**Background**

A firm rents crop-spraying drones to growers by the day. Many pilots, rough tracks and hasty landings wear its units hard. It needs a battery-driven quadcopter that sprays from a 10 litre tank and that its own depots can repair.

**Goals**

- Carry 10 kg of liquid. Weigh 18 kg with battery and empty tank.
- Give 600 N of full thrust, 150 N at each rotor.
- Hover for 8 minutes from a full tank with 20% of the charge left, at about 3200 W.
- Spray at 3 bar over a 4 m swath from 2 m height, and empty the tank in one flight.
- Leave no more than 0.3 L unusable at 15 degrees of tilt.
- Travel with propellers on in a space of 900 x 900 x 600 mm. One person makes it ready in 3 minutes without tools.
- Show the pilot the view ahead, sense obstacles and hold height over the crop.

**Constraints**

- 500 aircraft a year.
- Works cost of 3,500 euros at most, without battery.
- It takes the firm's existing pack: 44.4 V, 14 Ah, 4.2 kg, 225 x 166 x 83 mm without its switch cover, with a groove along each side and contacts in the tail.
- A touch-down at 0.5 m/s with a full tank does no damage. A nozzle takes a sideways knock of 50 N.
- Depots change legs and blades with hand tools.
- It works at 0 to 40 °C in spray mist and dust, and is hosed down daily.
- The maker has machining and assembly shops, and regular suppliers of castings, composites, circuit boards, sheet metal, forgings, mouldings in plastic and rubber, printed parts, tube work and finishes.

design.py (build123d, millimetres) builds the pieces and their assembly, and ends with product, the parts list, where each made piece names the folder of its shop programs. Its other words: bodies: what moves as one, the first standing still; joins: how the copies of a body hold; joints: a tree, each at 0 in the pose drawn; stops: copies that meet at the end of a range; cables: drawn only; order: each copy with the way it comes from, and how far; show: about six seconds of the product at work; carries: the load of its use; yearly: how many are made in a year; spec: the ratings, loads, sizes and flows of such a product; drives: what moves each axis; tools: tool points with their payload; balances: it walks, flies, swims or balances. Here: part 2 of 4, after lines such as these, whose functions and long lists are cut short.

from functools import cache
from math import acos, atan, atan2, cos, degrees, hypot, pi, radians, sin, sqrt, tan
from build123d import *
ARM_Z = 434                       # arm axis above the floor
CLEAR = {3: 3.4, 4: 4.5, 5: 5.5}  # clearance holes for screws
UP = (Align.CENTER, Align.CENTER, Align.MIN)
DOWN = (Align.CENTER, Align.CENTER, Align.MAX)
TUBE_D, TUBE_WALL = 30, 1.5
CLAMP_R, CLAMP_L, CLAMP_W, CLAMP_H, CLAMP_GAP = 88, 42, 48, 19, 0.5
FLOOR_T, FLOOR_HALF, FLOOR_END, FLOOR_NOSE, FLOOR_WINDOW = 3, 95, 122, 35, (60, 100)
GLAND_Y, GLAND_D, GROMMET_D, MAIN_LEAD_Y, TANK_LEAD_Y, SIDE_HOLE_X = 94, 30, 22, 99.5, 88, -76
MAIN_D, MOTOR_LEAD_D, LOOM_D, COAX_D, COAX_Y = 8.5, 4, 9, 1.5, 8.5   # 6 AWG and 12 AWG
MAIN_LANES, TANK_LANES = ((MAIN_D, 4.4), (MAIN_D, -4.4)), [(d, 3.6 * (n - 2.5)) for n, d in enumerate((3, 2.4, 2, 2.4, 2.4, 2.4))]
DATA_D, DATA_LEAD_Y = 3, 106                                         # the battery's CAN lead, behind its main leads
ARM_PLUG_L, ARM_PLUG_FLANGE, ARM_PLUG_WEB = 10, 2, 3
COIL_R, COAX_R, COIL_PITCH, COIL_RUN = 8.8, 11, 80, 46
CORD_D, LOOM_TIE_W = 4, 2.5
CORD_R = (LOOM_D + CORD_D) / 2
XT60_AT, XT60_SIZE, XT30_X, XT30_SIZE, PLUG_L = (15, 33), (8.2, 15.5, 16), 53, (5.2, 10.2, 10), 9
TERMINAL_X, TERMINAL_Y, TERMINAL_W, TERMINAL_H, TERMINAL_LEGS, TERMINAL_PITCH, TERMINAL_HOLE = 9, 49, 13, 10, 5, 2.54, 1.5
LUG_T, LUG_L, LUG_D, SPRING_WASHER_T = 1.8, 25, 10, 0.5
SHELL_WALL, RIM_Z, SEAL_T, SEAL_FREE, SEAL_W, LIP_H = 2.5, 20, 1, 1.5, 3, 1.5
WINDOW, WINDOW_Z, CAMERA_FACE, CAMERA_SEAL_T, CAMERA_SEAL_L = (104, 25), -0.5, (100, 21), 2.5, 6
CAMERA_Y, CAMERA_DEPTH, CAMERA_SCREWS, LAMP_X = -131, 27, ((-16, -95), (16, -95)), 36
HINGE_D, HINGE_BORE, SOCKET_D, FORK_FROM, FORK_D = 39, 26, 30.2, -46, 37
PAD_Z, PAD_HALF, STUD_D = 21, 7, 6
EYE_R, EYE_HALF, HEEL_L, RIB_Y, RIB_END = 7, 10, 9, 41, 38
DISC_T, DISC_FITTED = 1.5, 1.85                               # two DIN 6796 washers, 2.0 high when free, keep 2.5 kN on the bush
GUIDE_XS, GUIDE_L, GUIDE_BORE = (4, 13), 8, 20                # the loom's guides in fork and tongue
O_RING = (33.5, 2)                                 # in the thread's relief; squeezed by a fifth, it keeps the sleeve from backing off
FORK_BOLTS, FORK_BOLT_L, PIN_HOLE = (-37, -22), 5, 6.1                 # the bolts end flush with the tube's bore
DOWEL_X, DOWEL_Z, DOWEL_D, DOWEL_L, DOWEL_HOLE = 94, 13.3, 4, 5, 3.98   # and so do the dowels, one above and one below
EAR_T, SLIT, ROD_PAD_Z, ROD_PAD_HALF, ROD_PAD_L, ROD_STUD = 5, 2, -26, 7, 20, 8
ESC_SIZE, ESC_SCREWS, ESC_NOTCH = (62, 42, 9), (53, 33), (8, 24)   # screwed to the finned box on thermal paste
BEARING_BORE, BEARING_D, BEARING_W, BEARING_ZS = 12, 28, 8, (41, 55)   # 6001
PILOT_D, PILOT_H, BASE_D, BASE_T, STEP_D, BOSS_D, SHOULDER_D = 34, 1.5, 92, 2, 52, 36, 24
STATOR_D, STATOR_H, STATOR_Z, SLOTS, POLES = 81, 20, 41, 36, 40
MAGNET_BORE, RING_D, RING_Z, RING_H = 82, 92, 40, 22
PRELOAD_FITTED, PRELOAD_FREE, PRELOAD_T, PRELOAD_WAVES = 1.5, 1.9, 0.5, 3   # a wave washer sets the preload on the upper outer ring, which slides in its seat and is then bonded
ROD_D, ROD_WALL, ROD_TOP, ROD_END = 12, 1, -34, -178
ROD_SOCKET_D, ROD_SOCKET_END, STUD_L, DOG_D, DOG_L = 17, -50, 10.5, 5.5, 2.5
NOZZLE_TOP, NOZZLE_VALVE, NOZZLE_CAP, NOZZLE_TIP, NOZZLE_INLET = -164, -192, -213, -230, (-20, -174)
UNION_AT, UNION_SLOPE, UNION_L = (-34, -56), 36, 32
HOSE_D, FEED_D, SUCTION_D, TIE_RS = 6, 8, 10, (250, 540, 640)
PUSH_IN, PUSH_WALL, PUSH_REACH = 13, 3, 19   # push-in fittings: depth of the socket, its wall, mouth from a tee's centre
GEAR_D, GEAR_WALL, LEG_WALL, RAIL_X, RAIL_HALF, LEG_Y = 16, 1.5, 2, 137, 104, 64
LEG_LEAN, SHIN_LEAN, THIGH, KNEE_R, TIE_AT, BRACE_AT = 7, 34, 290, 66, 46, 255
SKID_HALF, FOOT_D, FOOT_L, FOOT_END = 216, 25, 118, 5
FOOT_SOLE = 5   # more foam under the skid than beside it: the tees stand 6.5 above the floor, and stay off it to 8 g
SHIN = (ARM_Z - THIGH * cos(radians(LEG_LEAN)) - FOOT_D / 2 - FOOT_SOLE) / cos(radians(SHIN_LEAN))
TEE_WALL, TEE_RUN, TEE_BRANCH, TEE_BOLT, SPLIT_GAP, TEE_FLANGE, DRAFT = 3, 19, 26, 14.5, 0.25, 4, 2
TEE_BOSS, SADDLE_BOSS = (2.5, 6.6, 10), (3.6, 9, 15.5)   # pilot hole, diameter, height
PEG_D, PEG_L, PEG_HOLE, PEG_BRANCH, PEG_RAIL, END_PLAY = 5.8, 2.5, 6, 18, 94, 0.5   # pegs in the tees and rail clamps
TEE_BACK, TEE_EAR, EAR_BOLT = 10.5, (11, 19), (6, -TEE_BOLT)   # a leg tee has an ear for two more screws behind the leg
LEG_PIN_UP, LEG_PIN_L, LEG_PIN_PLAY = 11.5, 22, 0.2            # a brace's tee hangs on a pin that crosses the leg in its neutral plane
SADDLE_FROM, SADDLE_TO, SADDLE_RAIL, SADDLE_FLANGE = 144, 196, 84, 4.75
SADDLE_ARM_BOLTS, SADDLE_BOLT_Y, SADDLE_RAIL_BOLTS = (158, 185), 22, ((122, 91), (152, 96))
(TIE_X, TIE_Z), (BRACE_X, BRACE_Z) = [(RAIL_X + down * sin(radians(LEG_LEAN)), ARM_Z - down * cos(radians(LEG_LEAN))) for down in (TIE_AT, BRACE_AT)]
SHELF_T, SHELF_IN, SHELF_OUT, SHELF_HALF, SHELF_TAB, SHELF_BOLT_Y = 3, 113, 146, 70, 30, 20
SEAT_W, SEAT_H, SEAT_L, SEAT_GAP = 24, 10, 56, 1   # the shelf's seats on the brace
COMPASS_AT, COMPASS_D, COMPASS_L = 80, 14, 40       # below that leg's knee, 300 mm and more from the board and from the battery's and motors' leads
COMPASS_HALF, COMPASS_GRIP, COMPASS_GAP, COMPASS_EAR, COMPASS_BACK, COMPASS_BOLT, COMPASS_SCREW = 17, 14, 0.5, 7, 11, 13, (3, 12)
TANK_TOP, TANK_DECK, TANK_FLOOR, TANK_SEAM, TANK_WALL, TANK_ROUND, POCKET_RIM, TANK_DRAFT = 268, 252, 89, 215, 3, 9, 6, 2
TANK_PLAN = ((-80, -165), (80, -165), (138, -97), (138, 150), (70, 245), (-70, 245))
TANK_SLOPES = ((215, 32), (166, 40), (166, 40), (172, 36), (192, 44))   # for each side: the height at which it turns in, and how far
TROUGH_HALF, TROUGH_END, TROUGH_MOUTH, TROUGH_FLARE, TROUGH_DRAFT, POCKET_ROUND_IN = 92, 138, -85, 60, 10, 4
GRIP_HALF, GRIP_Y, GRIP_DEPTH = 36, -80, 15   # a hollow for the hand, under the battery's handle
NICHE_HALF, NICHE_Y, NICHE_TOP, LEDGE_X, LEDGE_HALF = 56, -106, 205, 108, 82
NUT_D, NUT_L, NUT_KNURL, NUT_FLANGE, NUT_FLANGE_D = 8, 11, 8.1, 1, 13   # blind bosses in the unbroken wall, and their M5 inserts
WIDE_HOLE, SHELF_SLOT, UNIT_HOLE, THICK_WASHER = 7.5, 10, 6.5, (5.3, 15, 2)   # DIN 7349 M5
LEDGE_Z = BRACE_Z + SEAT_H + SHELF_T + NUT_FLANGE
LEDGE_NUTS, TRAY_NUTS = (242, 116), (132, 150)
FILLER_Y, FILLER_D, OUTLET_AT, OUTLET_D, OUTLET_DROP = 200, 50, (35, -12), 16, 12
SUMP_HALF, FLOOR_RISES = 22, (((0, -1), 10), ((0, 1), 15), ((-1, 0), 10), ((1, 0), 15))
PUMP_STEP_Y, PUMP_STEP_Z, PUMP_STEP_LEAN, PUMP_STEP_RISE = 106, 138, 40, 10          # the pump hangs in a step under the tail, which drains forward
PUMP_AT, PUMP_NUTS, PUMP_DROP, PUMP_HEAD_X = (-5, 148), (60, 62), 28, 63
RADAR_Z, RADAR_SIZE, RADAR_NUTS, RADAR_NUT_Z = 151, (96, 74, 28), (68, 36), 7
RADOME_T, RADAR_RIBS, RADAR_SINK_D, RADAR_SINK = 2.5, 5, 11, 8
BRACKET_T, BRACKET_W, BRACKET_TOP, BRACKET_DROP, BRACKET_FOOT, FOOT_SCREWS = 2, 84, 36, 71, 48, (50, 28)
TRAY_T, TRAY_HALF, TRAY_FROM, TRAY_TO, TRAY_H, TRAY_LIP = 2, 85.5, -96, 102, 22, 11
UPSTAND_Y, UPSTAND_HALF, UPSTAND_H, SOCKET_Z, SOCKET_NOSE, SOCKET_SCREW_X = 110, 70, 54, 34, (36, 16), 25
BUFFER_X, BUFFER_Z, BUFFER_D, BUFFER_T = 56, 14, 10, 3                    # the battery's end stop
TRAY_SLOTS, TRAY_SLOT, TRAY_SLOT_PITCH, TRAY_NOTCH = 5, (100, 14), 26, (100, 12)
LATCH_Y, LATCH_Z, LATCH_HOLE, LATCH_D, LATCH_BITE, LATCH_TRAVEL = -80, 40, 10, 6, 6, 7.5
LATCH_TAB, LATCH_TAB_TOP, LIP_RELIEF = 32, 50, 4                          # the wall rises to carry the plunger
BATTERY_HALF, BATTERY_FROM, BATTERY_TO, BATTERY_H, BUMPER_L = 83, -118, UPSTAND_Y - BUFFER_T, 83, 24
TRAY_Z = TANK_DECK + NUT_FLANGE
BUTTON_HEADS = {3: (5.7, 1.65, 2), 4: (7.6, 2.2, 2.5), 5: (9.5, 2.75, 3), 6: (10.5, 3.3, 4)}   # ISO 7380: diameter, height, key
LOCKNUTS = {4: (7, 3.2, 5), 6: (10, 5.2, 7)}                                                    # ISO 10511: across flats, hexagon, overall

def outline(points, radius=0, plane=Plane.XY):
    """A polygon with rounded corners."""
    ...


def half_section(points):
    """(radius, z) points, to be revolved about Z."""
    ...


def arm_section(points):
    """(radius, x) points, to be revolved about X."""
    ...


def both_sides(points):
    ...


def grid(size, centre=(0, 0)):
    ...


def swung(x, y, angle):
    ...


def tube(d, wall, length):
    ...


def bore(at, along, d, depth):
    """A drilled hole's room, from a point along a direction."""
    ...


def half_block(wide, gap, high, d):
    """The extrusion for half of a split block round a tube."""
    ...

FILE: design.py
# ================================================================ drop rods
STUD_TOP = ROD_PAD_Z + STUD_L
ROD_SOCKET = [(DOG_D / 2 - 0.4, STUD_TOP + DOG_L), (DOG_D / 2, STUD_TOP + DOG_L - 0.4), (DOG_D / 2, STUD_TOP), (ROD_STUD / 2 - 0.8, STUD_TOP), (ROD_STUD / 2, STUD_TOP - 0.8),
              (ROD_STUD / 2, ROD_PAD_Z + 2), (3.1, ROD_PAD_Z + 2), (3.1, ROD_PAD_Z), (ROD_SOCKET_D / 2 - 0.5, ROD_PAD_Z), (ROD_SOCKET_D / 2, ROD_PAD_Z - 0.5), (ROD_SOCKET_D / 2, ROD_SOCKET_END)]
ROD_BORE = ROD_D + 0.2


def make_rod_socket():
    with BuildPart() as part:
        revolve(half_section([(0, ROD_SOCKET[0][1]), *ROD_SOCKET, (ROD_BORE / 2, ROD_SOCKET_END), (ROD_BORE / 2, ROD_TOP), (0, ROD_TOP)]), Axis.Z)
    return part.part


def make_drop_rod():
    return tube(ROD_D, ROD_WALL, ROD_TOP - ROD_END)


# ================================================================ landing gear
def clamp_half(plan, pipes, flange, holes, bosses, pegs):
    """Half of a split pipe fitting: half pipes (start, direction, diameter, length) on a flange, with draft all round; a peg stands in a hole of a landing tube."""
    with BuildPart() as part:
        extrude(plan, flange)
        add([bore(at, along, size + 2 * TEE_WALL, length) for at, along, size, length in pipes])
        extrude(Pos(0, 0, SPLIT_GAP) * plan, TUBE_D, taper=DRAFT, mode=Mode.INTERSECT)
        for (x, y), (pilot, d, high) in bosses:
            with Locations((x, y, flange)):
                Cone(d / 2 + 0.2, d / 2, high - flange, align=UP)
            with Locations((x, y, 0)):
                Cone(pilot / 2 + high / 200, pilot / 2 - high / 200, high, align=UP, mode=Mode.SUBTRACT)
        add([*[bore(*pipe) for pipe in pipes], *[bore((x, y, 0), (0, 0, 1), d, TUBE_D) for (x, y), d in holes]], mode=Mode.SUBTRACT)
        with Locations(*[(x, y, GEAR_D / 2 - PEG_L) for x, y in pegs]):
            Cone(PEG_D / 2 - 0.3, PEG_D / 2, 0.3, align=UP)
        with Locations(*[(x, y, GEAR_D / 2 - PEG_L + 0.3) for x, y in pegs]):
            Cylinder(PEG_D / 2, PEG_L + 0.2, align=UP)
    return part.part


TEE_EDGE = GEAR_D / 2 + TEE_WALL + 1
TEE_PIPES = [((-TEE_RUN - 1, 0, 0), (1, 0, 0), GEAR_D, 2 * TEE_RUN + 2), ((0, 2, 0), (0, 1, 0), GEAR_D, TEE_BRANCH)]


PIN_SEATS = [((side * LEG_PIN_UP, -LEG_PIN_L / 2 - LEG_PIN_PLAY, 0), (0, 1, 0), DOWEL_D + LEG_PIN_PLAY, LEG_PIN_L + 2 * LEG_PIN_PLAY) for side in (-1, 1)]
TEE_BOLTS, LEG_TEE_BOLTS = [(TEE_BOLT, TEE_BOLT)], [(TEE_BOLT, TEE_BOLT), EAR_BOLT]


def tee_bosses(bolts):
    return [((-x, y), TEE_BOSS) for x, y in bolts]


def tee_half(back, bolts, pegs):
    """Each half passes its own screws and has bosses for the other's."""
    plan = outline(both_sides([*back, (TEE_RUN, TEE_RUN), (TEE_EDGE, TEE_BRANCH)]), 1.5)
    return clamp_half(plan, TEE_PIPES, TEE_FLANGE, [(at, 3.2) for at in bolts], tee_bosses(bolts), pegs)


def make_tee_half():
    return tee_half([(TEE_RUN, -TEE_BACK)], TEE_BOLTS, [(0, 0), (0, PEG_BRANCH)])


def make_leg_tee_half():
    """Screws on both sides squeeze its run onto the leg. The halves are alike, so each has two seats for the leg's pin."""
    with BuildPart() as part:
        add(tee_half([(TEE_EAR[0], -TEE_EAR[1]), (TEE_RUN, -TEE_EDGE)], LEG_TEE_BOLTS, [(0, PEG_BRANCH)]))
        add([bore(*seat) for seat in PIN_SEATS], mode=Mode.SUBTRACT)
    return part.part


# The rail clamp lies on the rear left arm, with the aircraft's centre as its origin
SADDLE_PIPES = [((*swung(SADDLE_FROM - 1, 0, 45), 0), (1, 1, 0), TUBE_D, SADDLE_TO - SADDLE_FROM + 2), ((RAIL_X, SADDLE_RAIL - 1, 0), (0, 1, 0), GEAR_D, RAIL_HALF - SADDLE_RAIL + 1)]
SADDLE_BOLTS = [*[swung(r, SADDLE_BOLT_Y, 45) for r in SADDLE_ARM_BOLTS], *SADDLE_RAIL_BOLTS]


def saddle_plan():
    wing, wall = SADDLE_BOLT_Y + 5.5, TUBE_D / 2 + TEE_WALL + 1
    corners = [swung(SADDLE_TO, -wall, 45), swung(SADDLE_TO, wing, 45), swung(SADDLE_FROM, wing, 45), (SADDLE_FROM * sqrt(2) - SADDLE_RAIL, SADDLE_RAIL),
               (RAIL_X + 21, SADDLE_RAIL), (RAIL_X + 21, RAIL_HALF)]
    return outline(corners, 2)


def make_rail_clamp_a():
    return clamp_half(saddle_plan(), SADDLE_PIPES, SADDLE_FLANGE, [(at, CLEAR[4]) for at in SADDLE_BOLTS], [], [(RAIL_X, PEG_RAIL)])


def make_rail_clamp_b():
    with BuildPart() as part:
        add(clamp_half(saddle_plan(), SADDLE_PIPES, SADDLE_FLANGE, [], [(at, SADDLE_BOSS) for at in SADDLE_BOLTS], [(RAIL_X, PEG_RAIL)]))
        mirror(about=Plane.XZ, mode=Mode.REPLACE)
    return part.part


def cross_holes(d, places, frame=Location()):
    """Holes along a frame's x, through a landing tube on its z: start, direction, diameter."""
    return [((frame * Pos(-GEAR_D / 2, 0, z)).position, Plane(frame).x_dir, d) for z in places]


TUBE_SHORT = GEAR_D / 2 + END_PLAY   # a tube's end, from the centre of the tube that it meets
CROSS_HALF = LEG_Y - TUBE_SHORT
SHIN_TURN = Pos(0, 0, -THIGH) * Rot(0, LEG_LEAN - SHIN_LEAN, 0)
RUN_HOLES, BRANCH_HOLES = (cross_holes(PEG_HOLE, (-z, z)) for z in (LEG_Y, LEG_Y - PEG_BRANCH))
UPRIGHT = Rot(0, 0, 90 + LEG_LEAN)
RAIL_HOLES = [*RUN_HOLES, *cross_holes(PEG_HOLE, (-PEG_RAIL, PEG_RAIL), UPRIGHT)]
BRACE_HOLES = [*BRANCH_HOLES, *cross_holes(4.1, (-SHELF_BOLT_Y, SHELF_BOLT_Y), UPRIGHT)]
LEG_HOLES = [*cross_holes(PEG_HOLE, (-PEG_BRANCH,)), *cross_holes(PEG_HOLE, (PEG_BRANCH - SHIN,), SHIN_TURN)]
LEG_PIN_HOLE, = cross_holes(DOWEL_HOLE, (LEG_PIN_UP - BRACE_AT,), Rot(0, 0, 90))


def gear_tube(half, holes):
    with BuildPart() as part:
        with Locations((0, 0, -half)):
            add(tube(GEAR_D, GEAR_WALL, 2 * half))
        add([bore(*hole, GEAR_D) for hole in holes], mode=Mode.SUBTRACT)
    return part.part


def make_rail():
    return gear_tube(RAIL_HALF, RAIL_HOLES)


def make_tie():
    return gear_tube(CROSS_HALF, BRANCH_HOLES)


def make_skid():
    return gear_tube(SKID_HALF, RUN_HOLES)


def make_brace():
    return gear_tube(CROSS_HALF, BRACE_HOLES)


def make_leg():
    """Down the z axis from the rail's centre, with the shin bent toward +x."""
    with BuildPart() as part:
        with BuildLine():
            FilletPolyline((0, 0, -TUBE_SHORT), (0, 0, -THIGH), (SHIN_TURN * Pos(0, 0, TUBE_SHORT - SHIN)).position, radius=KNEE_R)
        with BuildSketch(Plane.XY.offset(-TUBE_SHORT)):
            Circle(GEAR_D / 2)
            Circle(GEAR_D / 2 - LEG_WALL, mode=Mode.SUBTRACT)
        sweep()
        add([bore(at - along, along, d, GEAR_D + 2) for at, along, d in (*LEG_HOLES, LEG_PIN_HOLE)], mode=Mode.SUBTRACT)
    return part.part


def make_skid_sleeve():
    """Its sole lies toward +x."""
    with BuildPart() as part:
        with BuildSketch():
            with Locations((FOOT_SOLE / 2, 0)):
                SlotCenterToCenter(FOOT_SOLE, FOOT_D)
        extrude(amount=FOOT_L)
        fillet(part.edges().group_by(Axis.Z)[-1], 4)
        Cylinder(GEAR_D / 2 - 0.25, FOOT_L - FOOT_END, align=UP, mode=Mode.SUBTRACT)
    return part.part


SHELF_NUTS = grid(LEDGE_NUTS)[1::2]
SHELF_BOLTS = [(BRACE_X, -SHELF_BOLT_Y), (BRACE_X, SHELF_BOLT_Y)]


def make_shelf_seat():
    """Two of these give the shelf and its nuts flat faces on the brace, which lies along z."""
    with BuildPart() as part:
        extrude(half_block(SEAT_W, SEAT_GAP, SEAT_H, GEAR_D), SEAT_L / 2, both=True)
        add([bore((0, 0, z), (0, 1, 0), 4.1, SEAT_H) for z in (-SHELF_BOLT_Y, SHELF_BOLT_Y)], mode=Mode.SUBTRACT)
    return part.part


def make_tank_shelf():
    half = [(SHELF_IN, SHELF_HALF), (SHELF_IN + 18, SHELF_HALF), (SHELF_OUT + 5, SHELF_TAB), (BRACE_X + SEAT_W / 2, SHELF_TAB)]
    with BuildPart() as part:
        with BuildSketch():
            add(outline([*half, *[(x, -y) for x, y in reversed(half)]], 4))
            with Locations(*SHELF_NUTS):
                SlotOverall(SHELF_SLOT, WIDE_HOLE, mode=Mode.SUBTRACT)
            with Locations(*SHELF_BOLTS):
                Circle(CLEAR[4] / 2, mode=Mode.SUBTRACT)
        extrude(amount=SHELF_T)
    return part.part


# ================================================================ tank, battery tray and radar bracket
def faceted(facets, radius, inset):
    """The convex body behind facets (point, outward normal), moved in by inset, with its edges rounded."""
    with BuildPart() as part:
        Box(900, 900, 900)
        for at, normal in facets:
            split(bisect_by=Plane(origin=at, z_dir=normal).offset(-radius), keep=Keep.BOTTOM)
        offset(amount=radius - inset, kind=Kind.ARC)
    return part.part


def leaning(x, y, angle):
    """A wall's normal, tipped up by angle."""
    return Vector(x, y, hypot(x, y) * tan(radians(angle))).normalized()


def tank_facets():
    facets = [((0, 0, TANK_TOP), (0, 0, 1)), ((0, 0, TANK_FLOOR), (0, 0, -1))]
    facets += [((OUTLET_AT[0] + x * SUMP_HALF, OUTLET_AT[1] + y * SUMP_HALF, TANK_FLOOR), leaning(x, y, rise - 90)) for (x, y), rise in FLOOR_RISES]
    for (x, y), (x1, y1), (knee, slope) in zip(TANK_PLAN, TANK_PLAN[1:], TANK_SLOPES):
        for side in ((1,) if y == y1 else (1, -1)):
            out = side * (y1 - y), x - x1
            facets += [((side * x, y, TANK_SEAM), leaning(*out, TANK_DRAFT)), ((side * x, y, knee), leaning(*out, -slope))]
            if knee < TANK_SEAM - 15:
                facets.append(((side * x, y, TANK_SEAM), leaning(*out, -TANK_DRAFT)))
    return facets


def tank_pockets():
    """The radar's niche, the pump's step and the two ledges, open downward, and the hollow in the deck."""
    grip = [((0, 0, TANK_DECK - GRIP_DEPTH), (0, 0, -1)), ((0, GRIP_Y, TANK_DECK), leaning(0, 1, -30)), *[((s * GRIP_HALF, 0, TANK_DECK), leaning(s, 0, -30)) for s in (-1, 1)]]
    niche = [((0, 0, NICHE_TOP), (0, 0, 1)), ((0, NICHE_Y, RADAR_Z), leaning(0, 1, TANK_DRAFT)), *[((s * NICHE_HALF, 0, RADAR_Z), leaning(s, 0, TANK_DRAFT)) for s in (-1, 1)]]
    ledges = [[((0, 0, LEDGE_Z), (0, 0, 1)), ((side * LEDGE_X, 0, LEDGE_Z), leaning(-side, 0, 2 * TANK_DRAFT)), *[((0, s * LEDGE_HALF, LEDGE_Z), leaning(0, s, 2 * TANK_DRAFT)) for s in (-1, 1)]] for side in (-1, 1)]
    step = [(PUMP_SEAT.position, Plane(PUMP_SEAT).z_dir), ((0, PUMP_STEP_Y, PUMP_STEP_Z), leaning(0, -1, PUMP_STEP_LEAN))]
    return [niche, grip, step, *ledges]


def tank_trough(wall):
    """The battery's trough, which opens out toward the nose."""
    flare = Vector(swung(0, -120, TROUGH_FLARE)) + (TROUGH_HALF, TROUGH_MOUTH)
    with BuildPart() as part:
        with BuildSketch(Plane.XY.offset(TANK_DECK - wall)):
            add(outline(both_sides([(flare.X, 2 * flare.Y), (flare.X, flare.Y), (TROUGH_HALF, TROUGH_MOUTH), (TROUGH_HALF, TROUGH_END)]), 16))
            offset(amount=wall * tan(radians(45 - TROUGH_DRAFT / 2)))
        extrude(amount=TANK_TOP - TANK_DECK + 10, taper=-TROUGH_DRAFT)
        fillet(part.edges().group_by(Axis.Z)[0], POCKET_ROUND_IN + wall)
    return part.part


@cache
def tank_body(wall):
    with BuildPart() as part:
        add(faceted(tank_facets(), TANK_ROUND, wall))
        for hollows in ([tank_trough(wall)], [faceted(pocket, POCKET_ROUND_IN, -wall) for pocket in tank_pockets()]):
            add(hollows, mode=Mode.SUBTRACT)
            fillet(part.edges(Select.NEW), POCKET_RIM - wall)
        with Locations(*NUT_SEATS):
            add(insert_boss(wall), mode=Mode.SUBTRACT)
    return part.part


def insert_boss(wall):
    """The blind hole that a core pin leaves for an insert; with a wall, the boss that closes round it."""
    with BuildPart() as part:
        Cylinder(NUT_D / 2 + wall, NUT_L + 1.5 + wall, align=DOWN)
        fillet(part.edges().group_by(Axis.Z)[0], 1 + wall)
    return part.part


RADAR = Location(Plane((0, NICHE_Y, RADAR_Z), x_dir=(1, 0, 0), z_dir=-leaning(0, 1, TANK_DRAFT)))   # on the niche's wall: y up, z forward
PUMP_SEAT = Pos(*PUMP_AT, PUMP_STEP_Z) * Rot(PUMP_STEP_RISE, 0, 0)   # on the step's roof
RADAR_HOLES = grid(RADAR_NUTS, (0, RADAR_NUT_Z))
# Seats of the inserts, z out of the tank: tray, shelves, pump, radar
NUT_SEATS = [*[Pos(x, y, TANK_DECK) for x, y in grid(TRAY_NUTS)], *[Pos(x, y, LEDGE_Z) * Rot(180, 0, 0) for x, y in grid(LEDGE_NUTS)],
             *[PUMP_SEAT * Pos(x, y) * Rot(180, 0, 0) for x, y in grid(PUMP_NUTS)], *[RADAR * Pos(x, y) for x, y in RADAR_HOLES]]
TANK_HOLES = [(Pos(0, FILLER_Y, TANK_TOP), FILLER_D), (Pos(*OUTLET_AT, TANK_FLOOR) * Rot(180, 0, 0), OUTLET_D)]


def make_tank():
    with BuildPart() as part:
        add(tank_body(0))
        add(tank_body(TANK_WALL), mode=Mode.SUBTRACT)
        add([bore(seat.position, -Plane(seat).z_dir, d, TANK_WALL + 1) for seat, d in TANK_HOLES], mode=Mode.SUBTRACT)
    return part.part


def angle_strip(corner, legs, t, plane):
    """The section of one square bend: legs run from the outside corner along +x and +y, or against them if negative."""
    with BuildSketch() as sketch:
        for inset, mode in ((0, Mode.ADD), (t, Mode.SUBTRACT)):
            with BuildSketch(mode=mode) as leg:
                with Locations((inset, inset)):
                    Rectangle(abs(legs[0]) - inset, abs(legs[1]) - inset, align=Align.MIN)
                fillet(leg.vertices().sort_by_distance((0, 0, 0))[0], 2 * t - inset)
    face = sketch.face()
    for leg, mirror_plane in zip(legs, (Plane.YZ, Plane.XZ)):
        face = face.mirror(mirror_plane) if leg < 0 else face
    return plane * Pos(*corner) * face


def tray_floor_holes():
    with BuildSketch() as sketch:
        with GridLocations(1, TRAY_SLOT_PITCH, 1, TRAY_SLOTS):
            SlotOverall(*TRAY_SLOT)
        with Locations(*grid(TRAY_NUTS)):
            Circle(WIDE_HOLE / 2)
        with Locations((0, TRAY_FROM)):   # room for the fingers
            RectangleRounded(TRAY_NOTCH[0], 2 * TRAY_NOTCH[1], 6)
    return sketch.sketch


def upstand_holes():
    with BuildSketch() as sketch:
        RectangleRounded(SOCKET_NOSE[0] + 0.6, SOCKET_NOSE[1] + 0.6, 2)
        with Locations((-SOCKET_SCREW_X, 0), (SOCKET_SCREW_X, 0)):
            Circle(CLEAR[3] / 2)
    return sketch.sketch


def make_battery_tray():
    with BuildPart() as part:
        with BuildSketch(Plane.XZ.offset(-TRAY_TO)):
            with Locations((0, TRAY_H / 2)):
                RectangleRounded(2 * TRAY_HALF, TRAY_H, 2 * TRAY_T)
                RectangleRounded(2 * (TRAY_HALF - TRAY_T), TRAY_H - 2 * TRAY_T, TRAY_T, mode=Mode.SUBTRACT)
                Rectangle(2 * (TRAY_HALF - TRAY_LIP), TRAY_H, align=(Align.CENTER, Align.MIN), mode=Mode.SUBTRACT)
        extrude(amount=TRAY_TO - TRAY_FROM)
        with Locations((-TRAY_HALF, TRAY_FROM, TRAY_H - 2 * TRAY_T)):
            Box(TRAY_LIP, LATCH_TAB + LIP_RELIEF, 2 * TRAY_T, align=Align.MIN, mode=Mode.SUBTRACT)
            Box(TRAY_T, LATCH_TAB, LATCH_TAB_TOP - TRAY_H + 2 * TRAY_T, align=Align.MIN)
        extrude(angle_strip((UPSTAND_Y + TRAY_T, 0), (TRAY_TO - UPSTAND_Y - TRAY_T, UPSTAND_H), TRAY_T, Plane.YZ), UPSTAND_HALF, both=True)
        extrude(tray_floor_holes(), TRAY_T, mode=Mode.SUBTRACT)
        extrude(Plane.XZ.offset(-UPSTAND_Y) * Pos(0, SOCKET_Z) * upstand_holes(), -TRAY_T, mode=Mode.SUBTRACT)
        add(bore((-TRAY_HALF, LATCH_Y, LATCH_Z), (1, 0, 0), LATCH_HOLE, TRAY_T), mode=Mode.SUBTRACT)
    return part.part


GROUND_SCREWS = [(side * FOOT_SCREWS[0] / 2, -FOOT_SCREWS[1]) for side in (-1, 1)]   # x, z in the bracket's foot


def make_radar_bracket():
    """The web lies on z = 0, and the foot goes back under the tank."""
    with BuildPart() as part:
        extrude(angle_strip((-BRACKET_DROP, BRACKET_T), (BRACKET_DROP + BRACKET_TOP, -BRACKET_FOOT), BRACKET_T, Plane.YZ), BRACKET_W / 2, both=True)
        add([bore((x, y, 0), (0, 0, 1), UNIT_HOLE, BRACKET_T) for x, y in RADAR_HOLES], mode=Mode.SUBTRACT)
        add([bore((x, -BRACKET_DROP, z), (0, 1, 0), CLEAR[4], BRACKET_T) for x, z in GROUND_SCREWS], mode=Mode.SUBTRACT)
    return part.part


# ================================================================ bought: fasteners and bearings
@cache
def make_button_screw(d, length):
    head, high, key = BUTTON_HEADS[d]
    with BuildPart() as part:
        revolve(half_section([(0, -length), (0.39 * d, -length), (d / 2, 0.12 * d - length), (d / 2, 0), (head / 2, 0), (head / 2, 0.15 * high), (0.43 * head, 0.5 * high), (0.27 * head, high), (0, high)]), Axis.Z)
        with BuildSketch(Plane.XY.offset(high)):
            RegularPolygon(key / 2, 6, major_radius=False)
        extrude(amount=-0.6 * high, mode=Mode.SUBTRACT)
    return part.part


def make_tapping_screw(d, length):
    with BuildPart() as part:
        revolve(half_section([(0, -length), (0.1 * d, -length), (d / 2, 0.8 * d - length), (d / 2, 0), (0.95 * d, 0), (0.95 * d, 0.48 * d), (0.62 * d, 0.83 * d), (0, 0.83 * d)]), Axis.Z)
    return part.part


@cache
def make_locknut(d):
    flats, hexagon, high = LOCKNUTS[d]
    with BuildPart() as part:
        with BuildSketch():
            RegularPolygon(flats / 2, 6, major_radius=False)
        extrude(amount=hexagon)
        Cylinder(0.46 * flats, high, align=UP)
        Cylinder(d / 2, high, align=UP, mode=Mode.SUBTRACT)
    return part.part


def make_ring(inside, outside, high):
    """A washer, spacer or bearing ring."""
    return tube(outside, (outside - inside) / 2, high)


def make_cap_screw():
    """ISO 4762 M4."""
    with BuildPart() as part:
        revolve(half_section([(0, -FORK_BOLT_L), (1.6, -FORK_BOLT_L), (2, 0.5 - FORK_BOLT_L), (2, 0), (3.5, 0), (3.5, 3.6), (3.1, 4), (0, 4)]), Axis.Z)
        with BuildSketch(Plane.XY.offset(4)):
            RegularPolygon(1.5, 6, major_radius=False)
        extrude(amount=-2.2, mode=Mode.SUBTRACT)
    return part.part


def make_dowel(length):
    with BuildPart() as part:
        Cylinder(DOWEL_D / 2, length, align=UP)
        chamfer(part.edges().filter_by(GeomType.CIRCLE), 0.4)
    return part.part


def make_disc_spring():
    """As fitted, with its small end down."""
    rise = DISC_FITTED - DISC_T
    with BuildPart() as part:
        revolve(half_section([(3.2, 0), (3.7, 0), (EYE_R, rise), (EYE_R, DISC_FITTED), (EYE_R - 0.5, DISC_FITTED), (3.2, DISC_T)]), Axis.Z)
    return part.part


def make_preload_spring():
    """A wave washer, at its free height."""
    inside, outside, steps = SHOULDER_D / 2 - 1, BEARING_D / 2 - 0.25, 8
    strip = half_section([(inside, 0), (outside, 0), (outside, PRELOAD_T), (inside, PRELOAD_T)])
    with BuildPart() as wave:
        loft([Rot(0, 0, 360 / PRELOAD_WAVES * k / steps) * Pos(0, 0, (PRELOAD_FREE - PRELOAD_T) * sin(pi * k / steps) ** 2) * strip for k in range(steps + 1)])
    with BuildPart() as part:
        with PolarLocations(0, PRELOAD_WAVES):
            add(wave.part)
    return part.part


def make_o_ring():
    with BuildPart() as part:
        Torus(sum(O_RING) / 2, O_RING[1] / 2)
    return part.part


def make_buffer():
    with BuildPart() as part:
        Cone(0.42 * BUFFER_D, BUFFER_D / 2, BUFFER_T, align=DOWN)
    return part.part


def make_tank_insert():
    with BuildPart() as part:
        Cylinder(NUT_FLANGE_D / 2, NUT_FLANGE, align=UP)
        Cylinder(NUT_D / 2, NUT_L, align=DOWN)
        chamfer(part.edges().group_by(Axis.Z)[0], 0.5)
        # Two opposed knurls, 8.4 over their crests, are drawn as plain bands of their mean diameter
        with Locations((0, 0, -1), (0, 0, -6)):
            Cylinder(NUT_KNURL / 2, 3, align=DOWN)
        add(bore((0, 0, NUT_FLANGE), (0, 0, -1), 5, NUT_FLANGE + NUT_L), mode=Mode.SUBTRACT)
    return part.part


# ================================================================ bought: motor and electrics
def make_stator():
    with BuildPart() as part:
        with BuildSketch():
            Circle(STEP_D / 2 + 1)
            with PolarLocations(STATOR_D / 2 - 0.1, SLOTS):
                Rectangle(STATOR_D / 5, 3, align=(Align.MAX, Align.CENTER))
            Circle(BOSS_D / 2, mode=Mode.SUBTRACT)
        extrude(amount=STATOR_H)
        with Locations((0, 0, STATOR_H / 2)), PolarLocations(33, SLOTS):
            Box(10, 4.4, STATOR_H + 4.4)   # the coils
    return part.part


def make_magnet_ring():
    with BuildPart() as part:
        with BuildSketch():
            Circle(RING_D / 2)
            Circle(MAGNET_BORE / 2 + 2.5, mode=Mode.SUBTRACT)
            with PolarLocations(MAGNET_BORE / 2, POLES):
                Rectangle(3, 5.4, align=(Align.MIN, Align.CENTER))
        extrude(amount=RING_H)
    return part.part


def make_case(size, radius=3):
    """A sealed or potted electronic unit."""
    with BuildPart() as part:
        with BuildSketch():
            RectangleRounded(*size[:2], radius)
        extrude(amount=size[2])
        chamfer(part.edges().group_by(Axis.Z)[-1], min(1, radius / 2))
    return part.part


def make_motor_controller():
    """Its power stage lies under the top face; the phase leads leave in the notch."""
    with BuildPart() as part:
        with BuildSketch():
            RectangleRounded(*ESC_SIZE[:2], 3)
            with Locations((-ESC_SIZE[0] / 2, 0)):
                RectangleRounded(2 * ESC_NOTCH[0], ESC_NOTCH[1], 2, mode=Mode.SUBTRACT)
            with Locations(*grid(ESC_SCREWS)):
                Circle(CLEAR[3] / 2, mode=Mode.SUBTRACT)
        extrude(amount=ESC_SIZE[2])
    return part.part

def make_socket(size):
    """An upright XT socket."""
    with BuildPart() as part:
        Box(*size, align=UP)
        with Locations((0, 0, size[2])):
            Box(size[0] - 2, size[1] - 2, 6, align=DOWN, mode=Mode.SUBTRACT)
    return part.part


def make_plug(size):
    """The plug of that socket, in the socket's coordinates."""
    with BuildPart() as part:
        with Locations((0, 0, size[2])):
            Box(size[0] - 1.96, size[1] - 1.96, 6, align=DOWN)
            Box(*size[:2], PLUG_L, align=UP)
    return part.part


def make_terminal():
    with BuildPart() as part:
        Box(TERMINAL_W, TERMINAL_W, TERMINAL_H, align=UP)
        add(bore((0, 0, TERMINAL_H), (0, 0, -1), 6, TERMINAL_H - 1), mode=Mode.SUBTRACT)
    return part.part


def make_ring_lug():
    with BuildPart() as part:
        with BuildSketch():
            with Locations((0, 4)):
                SlotCenterToCenter(8, TERMINAL_W, rotation=90)
            Circle(6.4 / 2, mode=Mode.SUBTRACT)
        extrude(amount=LUG_T)
        add(bore((0, 11, LUG_D / 2 - 0.2), (0, 1, 0), LUG_D, LUG_L - 11))
    return part.part


def grommet_body(d, wall, holes):
    r = d / 2
    with BuildPart() as part:
        revolve(half_section([(0, -2), (r + 2.5, -2), (r + 2.5, 0), (r, 0), (r, wall), (r + 2.5, wall), (r + 2.5, wall + 2), (0, wall + 2)]), Axis.Z)
        add([bore((x, y, -2), (0, 0, 1), size, wall + 4) for size, x, y in holes], mode=Mode.SUBTRACT)
    return part.part


def make_grommet():
    return grommet_body(GROMMET_D, FLOOR_T, [(GROMMET_D - 4, 0, 0)])


def make_belly_gland():
    # The holes are drawn as the leads stretch them; the slits that let the leads in are left out
    return grommet_body(GLAND_D, SHELL_WALL, [(d, x, y - GLAND_Y) for lanes, y in ((MAIN_LANES, MAIN_LEAD_Y), (TANK_LANES, TANK_LEAD_Y), ([(DATA_D, 0)], DATA_LEAD_Y)) for d, x in lanes])


PLUG_R, PLUG_WEB = TUBE_D / 2 - TUBE_WALL + 0.5, ARM_PLUG_L - ARM_PLUG_WEB


def loom_plug(rim, holes):
    """A cup whose web grips an arm's loom and its cord; a tie behind the web takes their pull."""
    # The holes are drawn as the leads stretch them; the slits, and the peg in a rear arm's spare hole, are left out
    with BuildPart() as part:
        revolve(half_section([(0, PLUG_WEB), (PLUG_R - 3, PLUG_WEB), *rim, (PLUG_R, 0), (PLUG_R, ARM_PLUG_L - 2), (PLUG_R - 1, ARM_PLUG_L), (0, ARM_PLUG_L)]), Axis.Z)
        add([bore((x, y, PLUG_WEB), (0, 0, 1), d, ARM_PLUG_WEB) for x, y, d in ((0, 0, LOOM_D), (0, -CORD_R, CORD_D + 0.2), *holes)], mode=Mode.SUBTRACT)
    return part.part


def make_arm_plug():
    """Keeps what enters at the fold out of the body."""
    return loom_plug([(PLUG_R - 2, -ARM_PLUG_FLANGE), (TUBE_D / 2, -ARM_PLUG_FLANGE), (TUBE_D / 2, 0)], [(x, 0, COAX_D) for x in (-COAX_Y, COAX_Y)])


def make_tube_plug():
    """Keeps it out of the controller box."""
    return loom_plug([(PLUG_R - 2, 0)], [])


def make_lead_guide():
    """A ring with round mouths. One lines the fork's bore, the other the tongue's, in front of its liner."""
    with BuildPart() as part:
        add(make_ring(GUIDE_BORE, HINGE_BORE - 0.2, GUIDE_L))
        fillet(part.edges().filter_by(GeomType.CIRCLE).group_by(SortBy.RADIUS)[0], 2.5)
    return part.part


def make_cable_bush(d, long):
    """Lines the leads' way out of the arm tube, or through the controller box and the motor base."""
    r = d / 2
    with BuildPart() as part:
        revolve(half_section([(r - 0.7, -1), (r + 1.5, -1), (r + 1.5, 0), (r + 0.1, 0), (r + 0.1, long), (r - 0.7, long)]), Axis.Z)
    return part.part


def make_satellite_antenna():
    with BuildPart() as part:
        revolve(half_section([(0, -8), (STUD_D / 2, -8), (STUD_D / 2, 0), (12, 0), (13, 2), (13, 13), (10.5, 17), (10, 46), (9, 48), (0, 48)]), Axis.Z)
    return part.part


def make_whip_antenna():
    with BuildPart() as part:
        revolve(half_section([(0, -8), (STUD_D / 2, -8), (STUD_D / 2, 0), (5.5, 0), (5.5, 9), (3.6, 16), (3, 91), (2, 93), (0, 93)]), Axis.Z)
    return part.part


def make_compass():
    """Potted in a saddle, for a leg that lies along z."""
    with BuildPart() as part:
        extrude(Pos(0, 0, -COMPASS_L / 2) * tie_plan(GEAR_D, COMPASS_D, 0), COMPASS_L, dir=(0, 0, 1))
        split(bisect_by=Plane.YZ.offset(GEAR_D / 4))
        with Locations((COMPASS_GAP, 0, 0)):   # the ears
            Box(COMPASS_EAR - COMPASS_GAP, 2 * COMPASS_HALF, COMPASS_GRIP, align=(Align.MIN, Align.CENTER, Align.CENTER))
        Cylinder(GEAR_D / 2, COMPASS_L, mode=Mode.SUBTRACT)
        add([bore((0, y, 0), (1, 0, 0), CLEAR[3], COMPASS_EAR) for y in (-COMPASS_BOLT, COMPASS_BOLT)], mode=Mode.SUBTRACT)
    return part.part


def make_compass_clamp():
    """Draws the compass's saddle onto the leg, which lies along z; its brass inserts are drawn as threads."""
    with BuildPart() as part:
        extrude(half_block(2 * COMPASS_HALF, COMPASS_GAP, COMPASS_BACK, GEAR_D), COMPASS_GRIP / 2, both=True)
        add([bore((x, 0, 0), (0, 1, 0), 3, COMPASS_BACK) for x in (-COMPASS_BOLT, COMPASS_BOLT)], mode=Mode.SUBTRACT)   # M3
    return part.part


def make_nose_camera():
    """Looks along -y, and stands on the bottom plate."""
    face = Plane((0, CAMERA_Y, WINDOW_Z), x_dir=(1, 0, 0), z_dir=(0, 1, 0))
    with BuildPart() as part:
        with BuildSketch(face):
            RectangleRounded(*CAMERA_FACE, 3)
        extrude(amount=CAMERA_DEPTH)
        with Locations((0, CAMERA_Y + 11, -CLAMP_H)):
            Box(44, CAMERA_DEPTH - 11, 9, align=(Align.CENTER, Align.MIN, Align.MIN))
            Box(44, CAMERA_DEPTH + 4, 3, align=(Align.CENTER, Align.MIN, Align.MIN))
        add([bore((x, y, -CLAMP_H), (0, 0, 1), CLEAR[3], 3) for x, y in CAMERA_SCREWS], mode=Mode.SUBTRACT)
        add([bore((x, CAMERA_Y, WINDOW_Z), (0, 1, 0), 18, 3) for x in (-LAMP_X, 0, LAMP_X)], mode=Mode.SUBTRACT)
        with Locations(Location(face)):
            add(make_ring(12.4, 15.5, 3))   # the lens's hood
            with GridLocations(LAMP_X, 1, 2, 1):   # the seams between camera and lamps
                Box(1, CAMERA_FACE[1] - 2, 0.8, align=UP, mode=Mode.SUBTRACT)
    return part.part


def make_lens(d):
    with BuildPart() as part:
        revolve(half_section([(0, 0), (d / 2, 0), (d / 2, 1.8), (d / 4, 2.7), (0, 2.9)]), Axis.Z)
    return part.part


def radar_plan():
    wide, high, _ = RADAR_SIZE
    return outline(both_sides([(wide / 2, -high / 2), (wide / 2, high / 2 - 14), (wide / 2 - 10, high / 2)]), 5)


RADAR_FACE, RADAR_SEAT = RADAR_SIZE[2] - RADOME_T, RADAR_SIZE[2] - RADAR_SINK


def make_forward_radar():
    with BuildPart() as part:
        extrude(radar_plan(), RADAR_FACE)
        with Locations((0, RADAR_SIZE[1] / 2, 0)), GridLocations(8, 1, 7, 1):   # cooling ribs
            Box(4, 2 * RADAR_RIBS, RADAR_FACE, align=UP, mode=Mode.SUBTRACT)
        for x, y in RADAR_HOLES:
            add([bore((x, y, 0), (0, 0, 1), UNIT_HOLE, RADAR_FACE), bore((x, y, RADAR_SEAT), (0, 0, 1), RADAR_SINK_D, RADAR_SINK)], mode=Mode.SUBTRACT)
    return part.part


def make_radome():
    """The radar's plain face: its four pegs stand in the wells of the screws."""
    with BuildPart() as part:
        extrude(radar_plan(), RADOME_T)
        split(bisect_by=Plane.XZ.offset(RADAR_RIBS - RADAR_SIZE[1] / 2))
        chamfer(part.edges().group_by(Axis.Z)[-1], 1.5)
        add([bore((x, y, 0), (0, 0, -1), RADAR_SINK_D + 0.06, RADOME_T) for x, y in RADAR_HOLES])
    return part.part


def make_ground_radar():
    """Hangs from z = 0 and looks down."""
    with BuildPart() as part:
        loft([outline(both_sides([(half, -deep), (half, deep)]), 4, Plane.XY.offset(z)) for half, deep, z in ((60, 33, 0), (60, 33, -5), (44, 26, -24))], ruled=True)
        add([bore((x, 0, 0), (0, 0, -1), 4, 9) for x, _ in GROUND_SCREWS], mode=Mode.SUBTRACT)
    return part.part


# ================================================================ bought: battery; heights from the tray's underside
BATTERY_MID = TRAY_T + BATTERY_H / 2
BATTERY_ROUND, RIB_H, RIB_W, RIB_YS = 13, 3, 5, range(-80, 41, 30)
# The sides are unbroken up to TRACK_TOP, for the tray's lips and the plunger. The tail tapers: it finds the tray and lifts the plunger
TRACK_TOP, TAIL_TAPER, GROOVE, GROOVE_FLARE = 48, (7.5, 5), (TRAY_H - TRAY_T - 0.4, TRAY_H + 1), 5
WELL, WELL_Z, WELL_DEPTH, WELL_GAP = (126, 42), 43, 10, 64            # the gauge's well, open upward between two lugs
HANDLE_T, HANDLE_Z, FINGER_ROOM, FINGER_TOP = 8, 9, 25, 30
SOCKET_FACE, SOCKET_PLAY, BLADE_X, BLADE_SIZE = UPSTAND_Y - 14, (1, 3.5), 9, (2, 12, 9)   # the socket's play across and along; the contact blades
DATA_PINS, DATA_PIN_D, DATA_PIN_L = grid((5, 5)), 1.5, 8                                  # CAN high, low, ground and presence, which meet after the blades
BUMPER_SEAM, SEAM_W = 13, 1.5
LAMP_AT, GAUGE_XS = (-36, BATTERY_FROM + WELL_DEPTH, 39), range(-15, 16, 10)


def across(y):
    """A sketch plane across the battery, whose normal points to the tail."""
    return Plane((0, y, BATTERY_MID), x_dir=(-1, 0, 0), z_dir=(0, 1, 0))


def battery_section(y, sides=0, top=0):
    return outline(both_sides([(BATTERY_HALF - sides, top - BATTERY_H / 2), (BATTERY_HALF - sides, BATTERY_H / 2 - top)]), BATTERY_ROUND - top, across(y))


def lip_groove(y, flare):
    """The section of the groove for the tray's left lip, with room for the lip's bend."""
    (low, high), floor, mouth = (GROOVE[0] - flare, GROOVE[1] + flare), TRAY_HALF - TRAY_LIP - 1, BATTERY_HALF + 1
    return outline([(floor, low), (mouth - 2.5, low), (mouth, low - 2.5), (mouth, high), (floor, high)], 0, Plane.XZ.offset(-y))


def make_battery():
    tail, panel, pocket = BATTERY_TO - BUMPER_L, BATTERY_FROM + WELL_DEPTH, SOCKET_FACE - SOCKET_PLAY[1]
    grooves = [Solid.make_loft([lip_groove(*row).outer_wire() for row in ((BATTERY_FROM, 0), (tail, 0), (BATTERY_TO, GROOVE_FLARE))], ruled=True)]
    with BuildPart() as part:
        extrude(battery_section(BATTERY_FROM), tail - BATTERY_FROM)
        with Locations((0, BATTERY_FROM + BUMPER_L, TRACK_TOP)):
            Box(3 * BATTERY_HALF, tail - BATTERY_FROM - BUMPER_L, BATTERY_H, align=(Align.CENTER, Align.MIN, Align.MIN), mode=Mode.SUBTRACT)
        extrude(battery_section(BATTERY_FROM, RIB_H, RIB_H), tail - BATTERY_FROM)
        for y in RIB_YS:
            extrude(battery_section(y), RIB_W)
        loft([battery_section(tail), battery_section(BATTERY_TO, *TAIL_TAPER)], ruled=True)
        chamfer(part.edges().group_by(Axis.Y)[0], 4)
        extrude(battery_section(BATTERY_FROM + BUMPER_SEAM), SEAM_W, mode=Mode.SUBTRACT)   # the seam round the front cover
        extrude(battery_section(BATTERY_FROM + BUMPER_SEAM, 1, 1), SEAM_W)
        with BuildSketch(across(BATTERY_FROM)):
            with Locations((0, WELL_Z - BATTERY_MID)):
                RectangleRounded(*WELL, 7)
                Rectangle(WELL_GAP, BATTERY_H, align=(Align.CENTER, Align.MIN))
        extrude(amount=WELL_DEPTH, mode=Mode.SUBTRACT)
        add([bore((side * (WELL[0] + WELL_GAP) / 4, BATTERY_FROM, WELL_Z + WELL[1] / 2 + 9), (0, 1, 0), 7, 4) for side in (-1, 1)], mode=Mode.SUBTRACT)   # the lugs' screws
        add([bore((x, panel, LAMP_AT[2]), (0, 1, 0), 5, 1) for x in GAUGE_XS], mode=Mode.SUBTRACT)
        for y, length, high in ((BATTERY_FROM, HANDLE_T, HANDLE_Z), (BATTERY_FROM + HANDLE_T, FINGER_ROOM, FINGER_TOP)):   # the fingers pass under the handle and up behind it
            with Locations((0, y, 0)):
                Box(TRAY_NOTCH[0], length, high, align=(Align.CENTER, Align.MIN, Align.MIN), mode=Mode.SUBTRACT)
        with Locations((-62, BATTERY_FROM + 32, TRAY_T + BATTERY_H - 4)):   # the switch cover
            Box(28, 40, 24, align=UP)
            with Locations((0, 0, 24)):
                Box(12, 40, 4, align=DOWN, mode=Mode.SUBTRACT)
        with Locations(*[(side * (TRAY_NUTS[0] / 2 + 4), 0, TRAY_T) for side in (-1, 1)]):   # room for the tray's screws
            Box(28, 300, 6, align=UP, mode=Mode.SUBTRACT)
        add([*grooves, grooves[0].mirror(Plane.YZ)], mode=Mode.SUBTRACT)
        with Locations((0, pocket, SOCKET_Z)):
            Box(SOCKET_NOSE[0] + 2 * SOCKET_PLAY[0], 20, SOCKET_NOSE[1] + 2 * SOCKET_PLAY[0], align=(Align.CENTER, Align.MIN, Align.CENTER), mode=Mode.SUBTRACT)
        thick, long, high = BLADE_SIZE
        for x in (-BLADE_X, BLADE_X):
            extrude(outline(both_sides([(thick / 2, 0), (thick / 2, long - 3), (0.1, long)]), 0, Plane((x, pocket, SOCKET_Z))), high / 2, both=True)
        add([bore((x, pocket, SOCKET_Z + z), (0, 1, 0), DATA_PIN_D, DATA_PIN_L) for x, z in DATA_PINS])
        add(bore((-BATTERY_HALF, LATCH_Y, LATCH_Z), (1, 0, 0), LATCH_D + 0.4, LATCH_BITE + 2), mode=Mode.SUBTRACT)
    return part.part


def make_battery_socket():
    """Its flange lies behind the upstand, on y = 0."""
    # The sprung contacts that float in its slots are drawn as the slots' walls
    nose = UPSTAND_Y + TRAY_T - SOCKET_FACE
    with BuildPart() as part:
        with BuildSketch(Plane.XZ):
            RectangleRounded(2 * SOCKET_SCREW_X + 10, 28, 4)
        extrude(amount=-19)
        with BuildSketch(Plane.XZ):
            RectangleRounded(*SOCKET_NOSE, 2)
        extrude(amount=nose)
        with Locations(*[(x, -nose, 0) for x in (-BLADE_X, BLADE_X)]):
            Box(BLADE_SIZE[0], BLADE_SIZE[1], BLADE_SIZE[2] + 3, align=(Align.CENTER, Align.MIN, Align.CENTER), mode=Mode.SUBTRACT)
        add([bore((x, -nose, z), (0, 1, 0), DATA_PIN_D, DATA_PIN_L) for x, z in DATA_PINS], mode=Mode.SUBTRACT)
        add([bore((x, 0, 0), (0, 1, 0), 3, 9) for x in (-SOCKET_SCREW_X, SOCKET_SCREW_X)], mode=Mode.SUBTRACT)
    return part.part


def make_latch_body():
    with BuildPart() as part:
        revolve(half_section([(LATCH_D / 2 + 0.05, -TRAY_T), (LATCH_HOLE / 2 + 0.04, -TRAY_T), (LATCH_HOLE / 2 + 0.04, 0), (7, 0), (7, 14), (LATCH_D / 2 + 0.05, 14)]), Axis.Z)
    return part.part


def make_latch_pin():
    r, tip = LATCH_D / 2, BATTERY_HALF - LATCH_BITE - TRAY_HALF
    with BuildPart() as part:
        revolve(half_section([(0, tip), (r - 0.7, tip), (r, tip + 0.7), (r, 14), (5, 14), (8, 18), (8, 21), (0, 21)]), Axis.Z)
    return part.part


# ================================================================ bought: spray system
PUMP_CAN, CAN_GAP, CAN_WALL = (-30, 40, 40), 0.5, 2   # the rotor: from, length, diameter
PUMP_PORT_Y = 34


def push_in(inner, along, d, reach):
    """The passage from an inner point to a mouth that takes a hose of diameter d."""
    return [bore(inner, along, d - 2, reach), bore(Vector(inner) + Vector(along) * (reach - PUSH_IN), along, d, PUSH_IN)]


def make_pump():
    """Hangs from z = 0, with its shaft along x: foot, two end shields with a sealed can and tie rods between them, head and ports."""
    start, length, d = PUMP_CAN
    with BuildPart() as part:
        with BuildSketch():
            RectangleRounded(76, 76, 5)
            with Locations(*grid(PUMP_NUTS)):
                Circle(UNIT_HOLE / 2, mode=Mode.SUBTRACT)
        extrude(amount=-3)
        with Locations((start - 4.5, 0, -3)):
            Box(7, 46, 49, align=DOWN)
        with Locations((start + length + 14, 0, -3)):
            Box(26, 46, 49, align=DOWN)
        with BuildSketch(Plane.YZ.offset(start + length + 27)):
            with Locations((0, -PUMP_DROP)):
                RectangleRounded(42, 44, 8)
        extrude(amount=48)
        for grow, mode in ((CAN_GAP + CAN_WALL, Mode.ADD), (CAN_GAP, Mode.SUBTRACT)):
            add(bore((start - 1, 0, -PUMP_DROP), (1, 0, 0), d + 2 * grow, length + 2), mode=mode)
        add([bore((start - 1, y, -48), (1, 0, 0), 4, length + 2) for y in (-19, 19)])
        add(bore((PUMP_HEAD_X, -PUMP_PORT_Y, -PUMP_DROP), (0, 1, 0), SUCTION_D + 2 * PUSH_WALL, 2 * PUMP_PORT_Y))
        for side in (-1, 1):
            add(push_in((PUMP_HEAD_X, 0, -PUMP_DROP), (0, side, 0), SUCTION_D, PUMP_PORT_Y), mode=Mode.SUBTRACT)
        add(bore((start - 6, 0, -PUMP_DROP), (1, 0, 0), 8.1, length + 22), mode=Mode.SUBTRACT)
    return part.part


def make_pump_rotor():
    start, length, d = PUMP_CAN
    with BuildPart() as part:
        add([bore((start, 0, 0), (1, 0, 0), d, length), bore((start - 5.9, 0, 0), (1, 0, 0), 8, length + 21.8)])
    return part.part


FLOW_METER_L, OUTLET_REACH, OUTLET_BORE = 56, 24, 12
DRAIN_THREAD, DRAIN_PITCH, DRAIN_FROM, DRAIN_TO = 20.96, 1.814, 46, 58   # G1/2
DRAIN_CAP_D, DRAIN_CAP_L, DRAIN_SEAL_T, DRAIN_SQUEEZE = 27, 18, 2, 0.3
DRAIN_FLOOR = DRAIN_TO + DRAIN_SEAL_T - DRAIN_SQUEEZE


def make_flow_meter():
    """One stem is pushed into the pump, and the main tee onto the other."""
    with BuildPart() as part:
        revolve(half_section([(3, -PUSH_IN), (SUCTION_D / 2, -PUSH_IN), (SUCTION_D / 2, 4), (14, 10), (14, 36), (FEED_D / 2, 40), (FEED_D / 2, FLOW_METER_L), (3, FLOW_METER_L)]), Axis.Z)
    return part.part


def make_tank_outlet():
    """A weld-in sump, whose z points out of the tank: the pump's hose leaves it along -y, and the drain along x."""
    well, r = (0, 0, OUTLET_DROP), OUTLET_D / 2
    spout = [(r, 0), (r, DRAIN_FROM - 6), (DRAIN_CAP_D / 2 - 1, DRAIN_FROM - 2), (DRAIN_CAP_D / 2 - 1, DRAIN_FROM), (DRAIN_THREAD / 2, DRAIN_FROM), (DRAIN_THREAD / 2, DRAIN_TO)]
    with BuildPart() as part:
        revolve(half_section([(0, -TANK_WALL), (r, -TANK_WALL), (r, 0), (16, 0), (16, 2.5), (10, 3.5), (10, OUTLET_DROP + 9), (0, OUTLET_DROP + 9)]), Axis.Z)
        revolve(Pos(well) * arm_section([(0, 0), *spout, (0, DRAIN_TO)]), Axis(well, (1, 0, 0)))
        add(bore(well, (0, -1, 0), SUCTION_D + 2 * PUSH_WALL - 1, OUTLET_REACH))
        add([bore((0, 0, -TANK_WALL), (0, 0, 1), OUTLET_BORE, TANK_WALL + OUTLET_DROP + OUTLET_BORE / 2), bore(well, (1, 0, 0), OUTLET_BORE - 1, DRAIN_TO),
             *push_in(well, (0, -1, 0), SUCTION_D, OUTLET_REACH)], mode=Mode.SUBTRACT)
    return part.part


def make_drain_cap():
    with BuildPart() as part:
        with BuildSketch():
            Circle(DRAIN_CAP_D / 2)
            with PolarLocations(DRAIN_CAP_D / 2, 12):
                Circle(1)
        extrude(amount=DRAIN_CAP_L)
        Cylinder(DRAIN_THREAD / 2, DRAIN_FLOOR - DRAIN_FROM, align=UP, mode=Mode.SUBTRACT)
    return part.part


NECK_THREAD, NECK_PITCH, NECK_FROM, NECK_H = 60, 6, 6, 24   # DIN 61


def make_filler_neck():
    r = FILLER_D / 2
    with BuildPart() as part:
        revolve(half_section([(r - 2, -TANK_WALL), (r, -TANK_WALL), (r, 0), (32, 0), (32, 3), (NECK_THREAD / 2, 3), (NECK_THREAD / 2, NECK_H), (r + 1, NECK_H), (r + 1, 4), (r - 2, 2)]), Axis.Z)
    return part.part


def make_filler_cap():
    with BuildPart() as part:
        with BuildSketch(Plane.XY.offset(NECK_FROM)):
            Circle(32.5)
            with PolarLocations(32.5, 18):
                Circle(1.2)
        extrude(amount=NECK_H + 3 - NECK_FROM)
        Cylinder(NECK_THREAD / 2, NECK_H, align=UP, mode=Mode.SUBTRACT)
        add([bore((x, 0, NECK_H), (0, 0, 1), d, 3) for x, d in ((0, 3), (-4, 1.5), (4, 1.5))], mode=Mode.SUBTRACT)   # the valve's stem and its two air holes
    return part.part


def make_vent_valve():
    """An umbrella under the cap's air holes: air comes in, and no liquid gets out."""
    with BuildPart() as part:
        revolve(half_section([(0, -1.5), (6.5, -0.4), (6.5, 0), (1.5, 0), (1.5, 3), (2.2, 3), (1, 4.5), (0, 4.5)]), Axis.Z)
    return part.part


def make_strainer():
    r = FILLER_D / 2
    with BuildPart() as part:
        revolve(half_section([(0, -50), (17, -50), (r - 2.3, 2), (r + 0.7, 4), (r + 0.7, 6), (r - 3.3, 4), (16, -49), (0, -49)]), Axis.Z)
    return part.part


def make_hose_tee(d):
    """Its run takes hoses of diameter d, and its branch the feed."""
    with BuildPart() as part:
        add([bore((-PUSH_REACH, 0, 0), (1, 0, 0), d + 2 * PUSH_WALL, 2 * PUSH_REACH), bore((0, 0, 0), (0, 0, -1), FEED_D + PUSH_WALL, PUSH_REACH)])
        add([*push_in((0, 0, 0), (1, 0, 0), d, PUSH_REACH), *push_in((0, 0, 0), (-1, 0, 0), d, PUSH_REACH)], mode=Mode.SUBTRACT)
        add([bore((0, 0, 0), (0, 0, -1), d - 2.5, PUSH_REACH), push_in((0, 0, 0), (0, 0, -1), FEED_D, PUSH_REACH)[1]], mode=Mode.SUBTRACT)
    return part.part


def make_hose_union():
    half = [(HOSE_D / 2, UNION_L / 2), (5.5, UNION_L / 2), (5.5, 7), (4.2, 5)]
    with BuildPart() as part:
        revolve(half_section([*half, *[(r, -z) for r, z in reversed(half)]]), Axis.Z)
    return part.part


HOSE_AT = (12, -14)   # the clear hose and its ties, beside and below an arm's axis


def tie_plan(d, held, grow):
    """Round a tube of diameter d that lies along z, and round what it holds toward +x."""
    apart = (d + held) / 2
    lean, big, small = degrees(acos((d - held) / 2 / apart)), d / 2 + grow, held / 2 + grow
    with BuildSketch() as sketch:
        with BuildLine():
            back = ThreePointArc(swung(big, 0, lean), (-big, 0), swung(big, 0, -lean))
            front = ThreePointArc(*[Vector(apart, 0) + swung(small, 0, angle) for angle in (lean, 0, -lean)])
            Line(back @ 0, front @ 0)
            Line(back @ 1, front @ 1)
        make_face()
    return sketch.face()


def make_cable_tie(d, held, wide=3.6):
    with BuildPart() as part:
        for grow, mode in ((1, Mode.ADD), (0, Mode.SUBTRACT)):
            extrude(tie_plan(d, held, grow), wide / 2, both=True, mode=mode)
    return part.part


def make_nozzle_body():
    """Socket for the rod, anti-drip valve toward -x, push-in inlet on top of the valve."""
    x, z = NOZZLE_INLET
    with BuildPart() as part:
        revolve(half_section([(0, NOZZLE_CAP), (8.5, NOZZLE_CAP), (8.5, NOZZLE_CAP + 6), (7, NOZZLE_CAP + 8), (7, ROD_END - 4), (8.5, ROD_END - 2), (8.5, NOZZLE_TOP),
                              (ROD_BORE / 2, NOZZLE_TOP), (ROD_BORE / 2, ROD_END), (0, ROD_END)]), Axis.Z)
        add([bore((start, 0, NOZZLE_VALVE), (-1, 0, 0), d, length) for start, d, length in ((0, 13, 12), (-11, 22, 15), (-25, 11, 11))])
        add(bore((x, 0, NOZZLE_VALVE), (0, 0, 1), 11, z - NOZZLE_VALVE))
        passages = [((x - 2.5, 0, NOZZLE_VALVE), (1, 0, 0), 5, 5 - x), ((0, 0, NOZZLE_VALVE), (0, 0, -1), 4, NOZZLE_VALVE - NOZZLE_CAP)]
        add([*push_in((x, 0, NOZZLE_VALVE), (0, 0, 1), HOSE_D, z - NOZZLE_VALVE), *[bore(*passage) for passage in passages]], mode=Mode.SUBTRACT)
    return part.part


def make_nozzle_cap():
    with BuildPart() as part:
        revolve(half_section([(2, NOZZLE_CAP), (11, NOZZLE_CAP), (11, NOZZLE_CAP - 9), (6.5, NOZZLE_CAP - 12), (5, NOZZLE_TIP), (0.5, NOZZLE_TIP)]), Axis.Z)
        with Locations((0, 0, NOZZLE_CAP)), PolarLocations(13.5, 2, 90):
            Box(8, 5, 8, align=DOWN)   # the bayonet's wings, across the arm
    return part.part


# ================================================================ where the copies stand
def facing(at, z_dir, x_dir=None):
    return Location(Plane(origin=at, x_dir=x_dir, z_dir=z_dir))


def on(frames, *places):
    """Each place on each frame, frame by frame."""
    return [frame * place for frame in frames for place in places or [Location()]]


def spots(points, z, turn=Location()):
    return [Pos(x, y, z) * turn for x, y in points]


def tee(leg, at, branch, out):
    """A tee on a leg: its run along x, its branch along y."""
    return leg * facing(at, out, Vector(branch).cross(Vector(out)))


def cord_ends(start, turns, phase):
    """Where a coil's cord is tied to the straight loom, on the side away from the first and the last turn: x, y, z in an arm."""
    return [(start - COIL_RUN, *swung(-CORD_R, 0, phase)), (start + turns * COIL_PITCH + COIL_RUN, *swung(-CORD_R, 0, phase + 360 * turns))]


FLIP, OUTWARD, TO_TAIL, TO_NOSE = Rot(180, 0, 0), Rot(0, 90, 0), Rot(-90, 0, 0), Rot(90, 0, 0)
BODY, TRAY = Pos(0, 0, ARM_Z), Pos(0, 0, TRAY_Z)
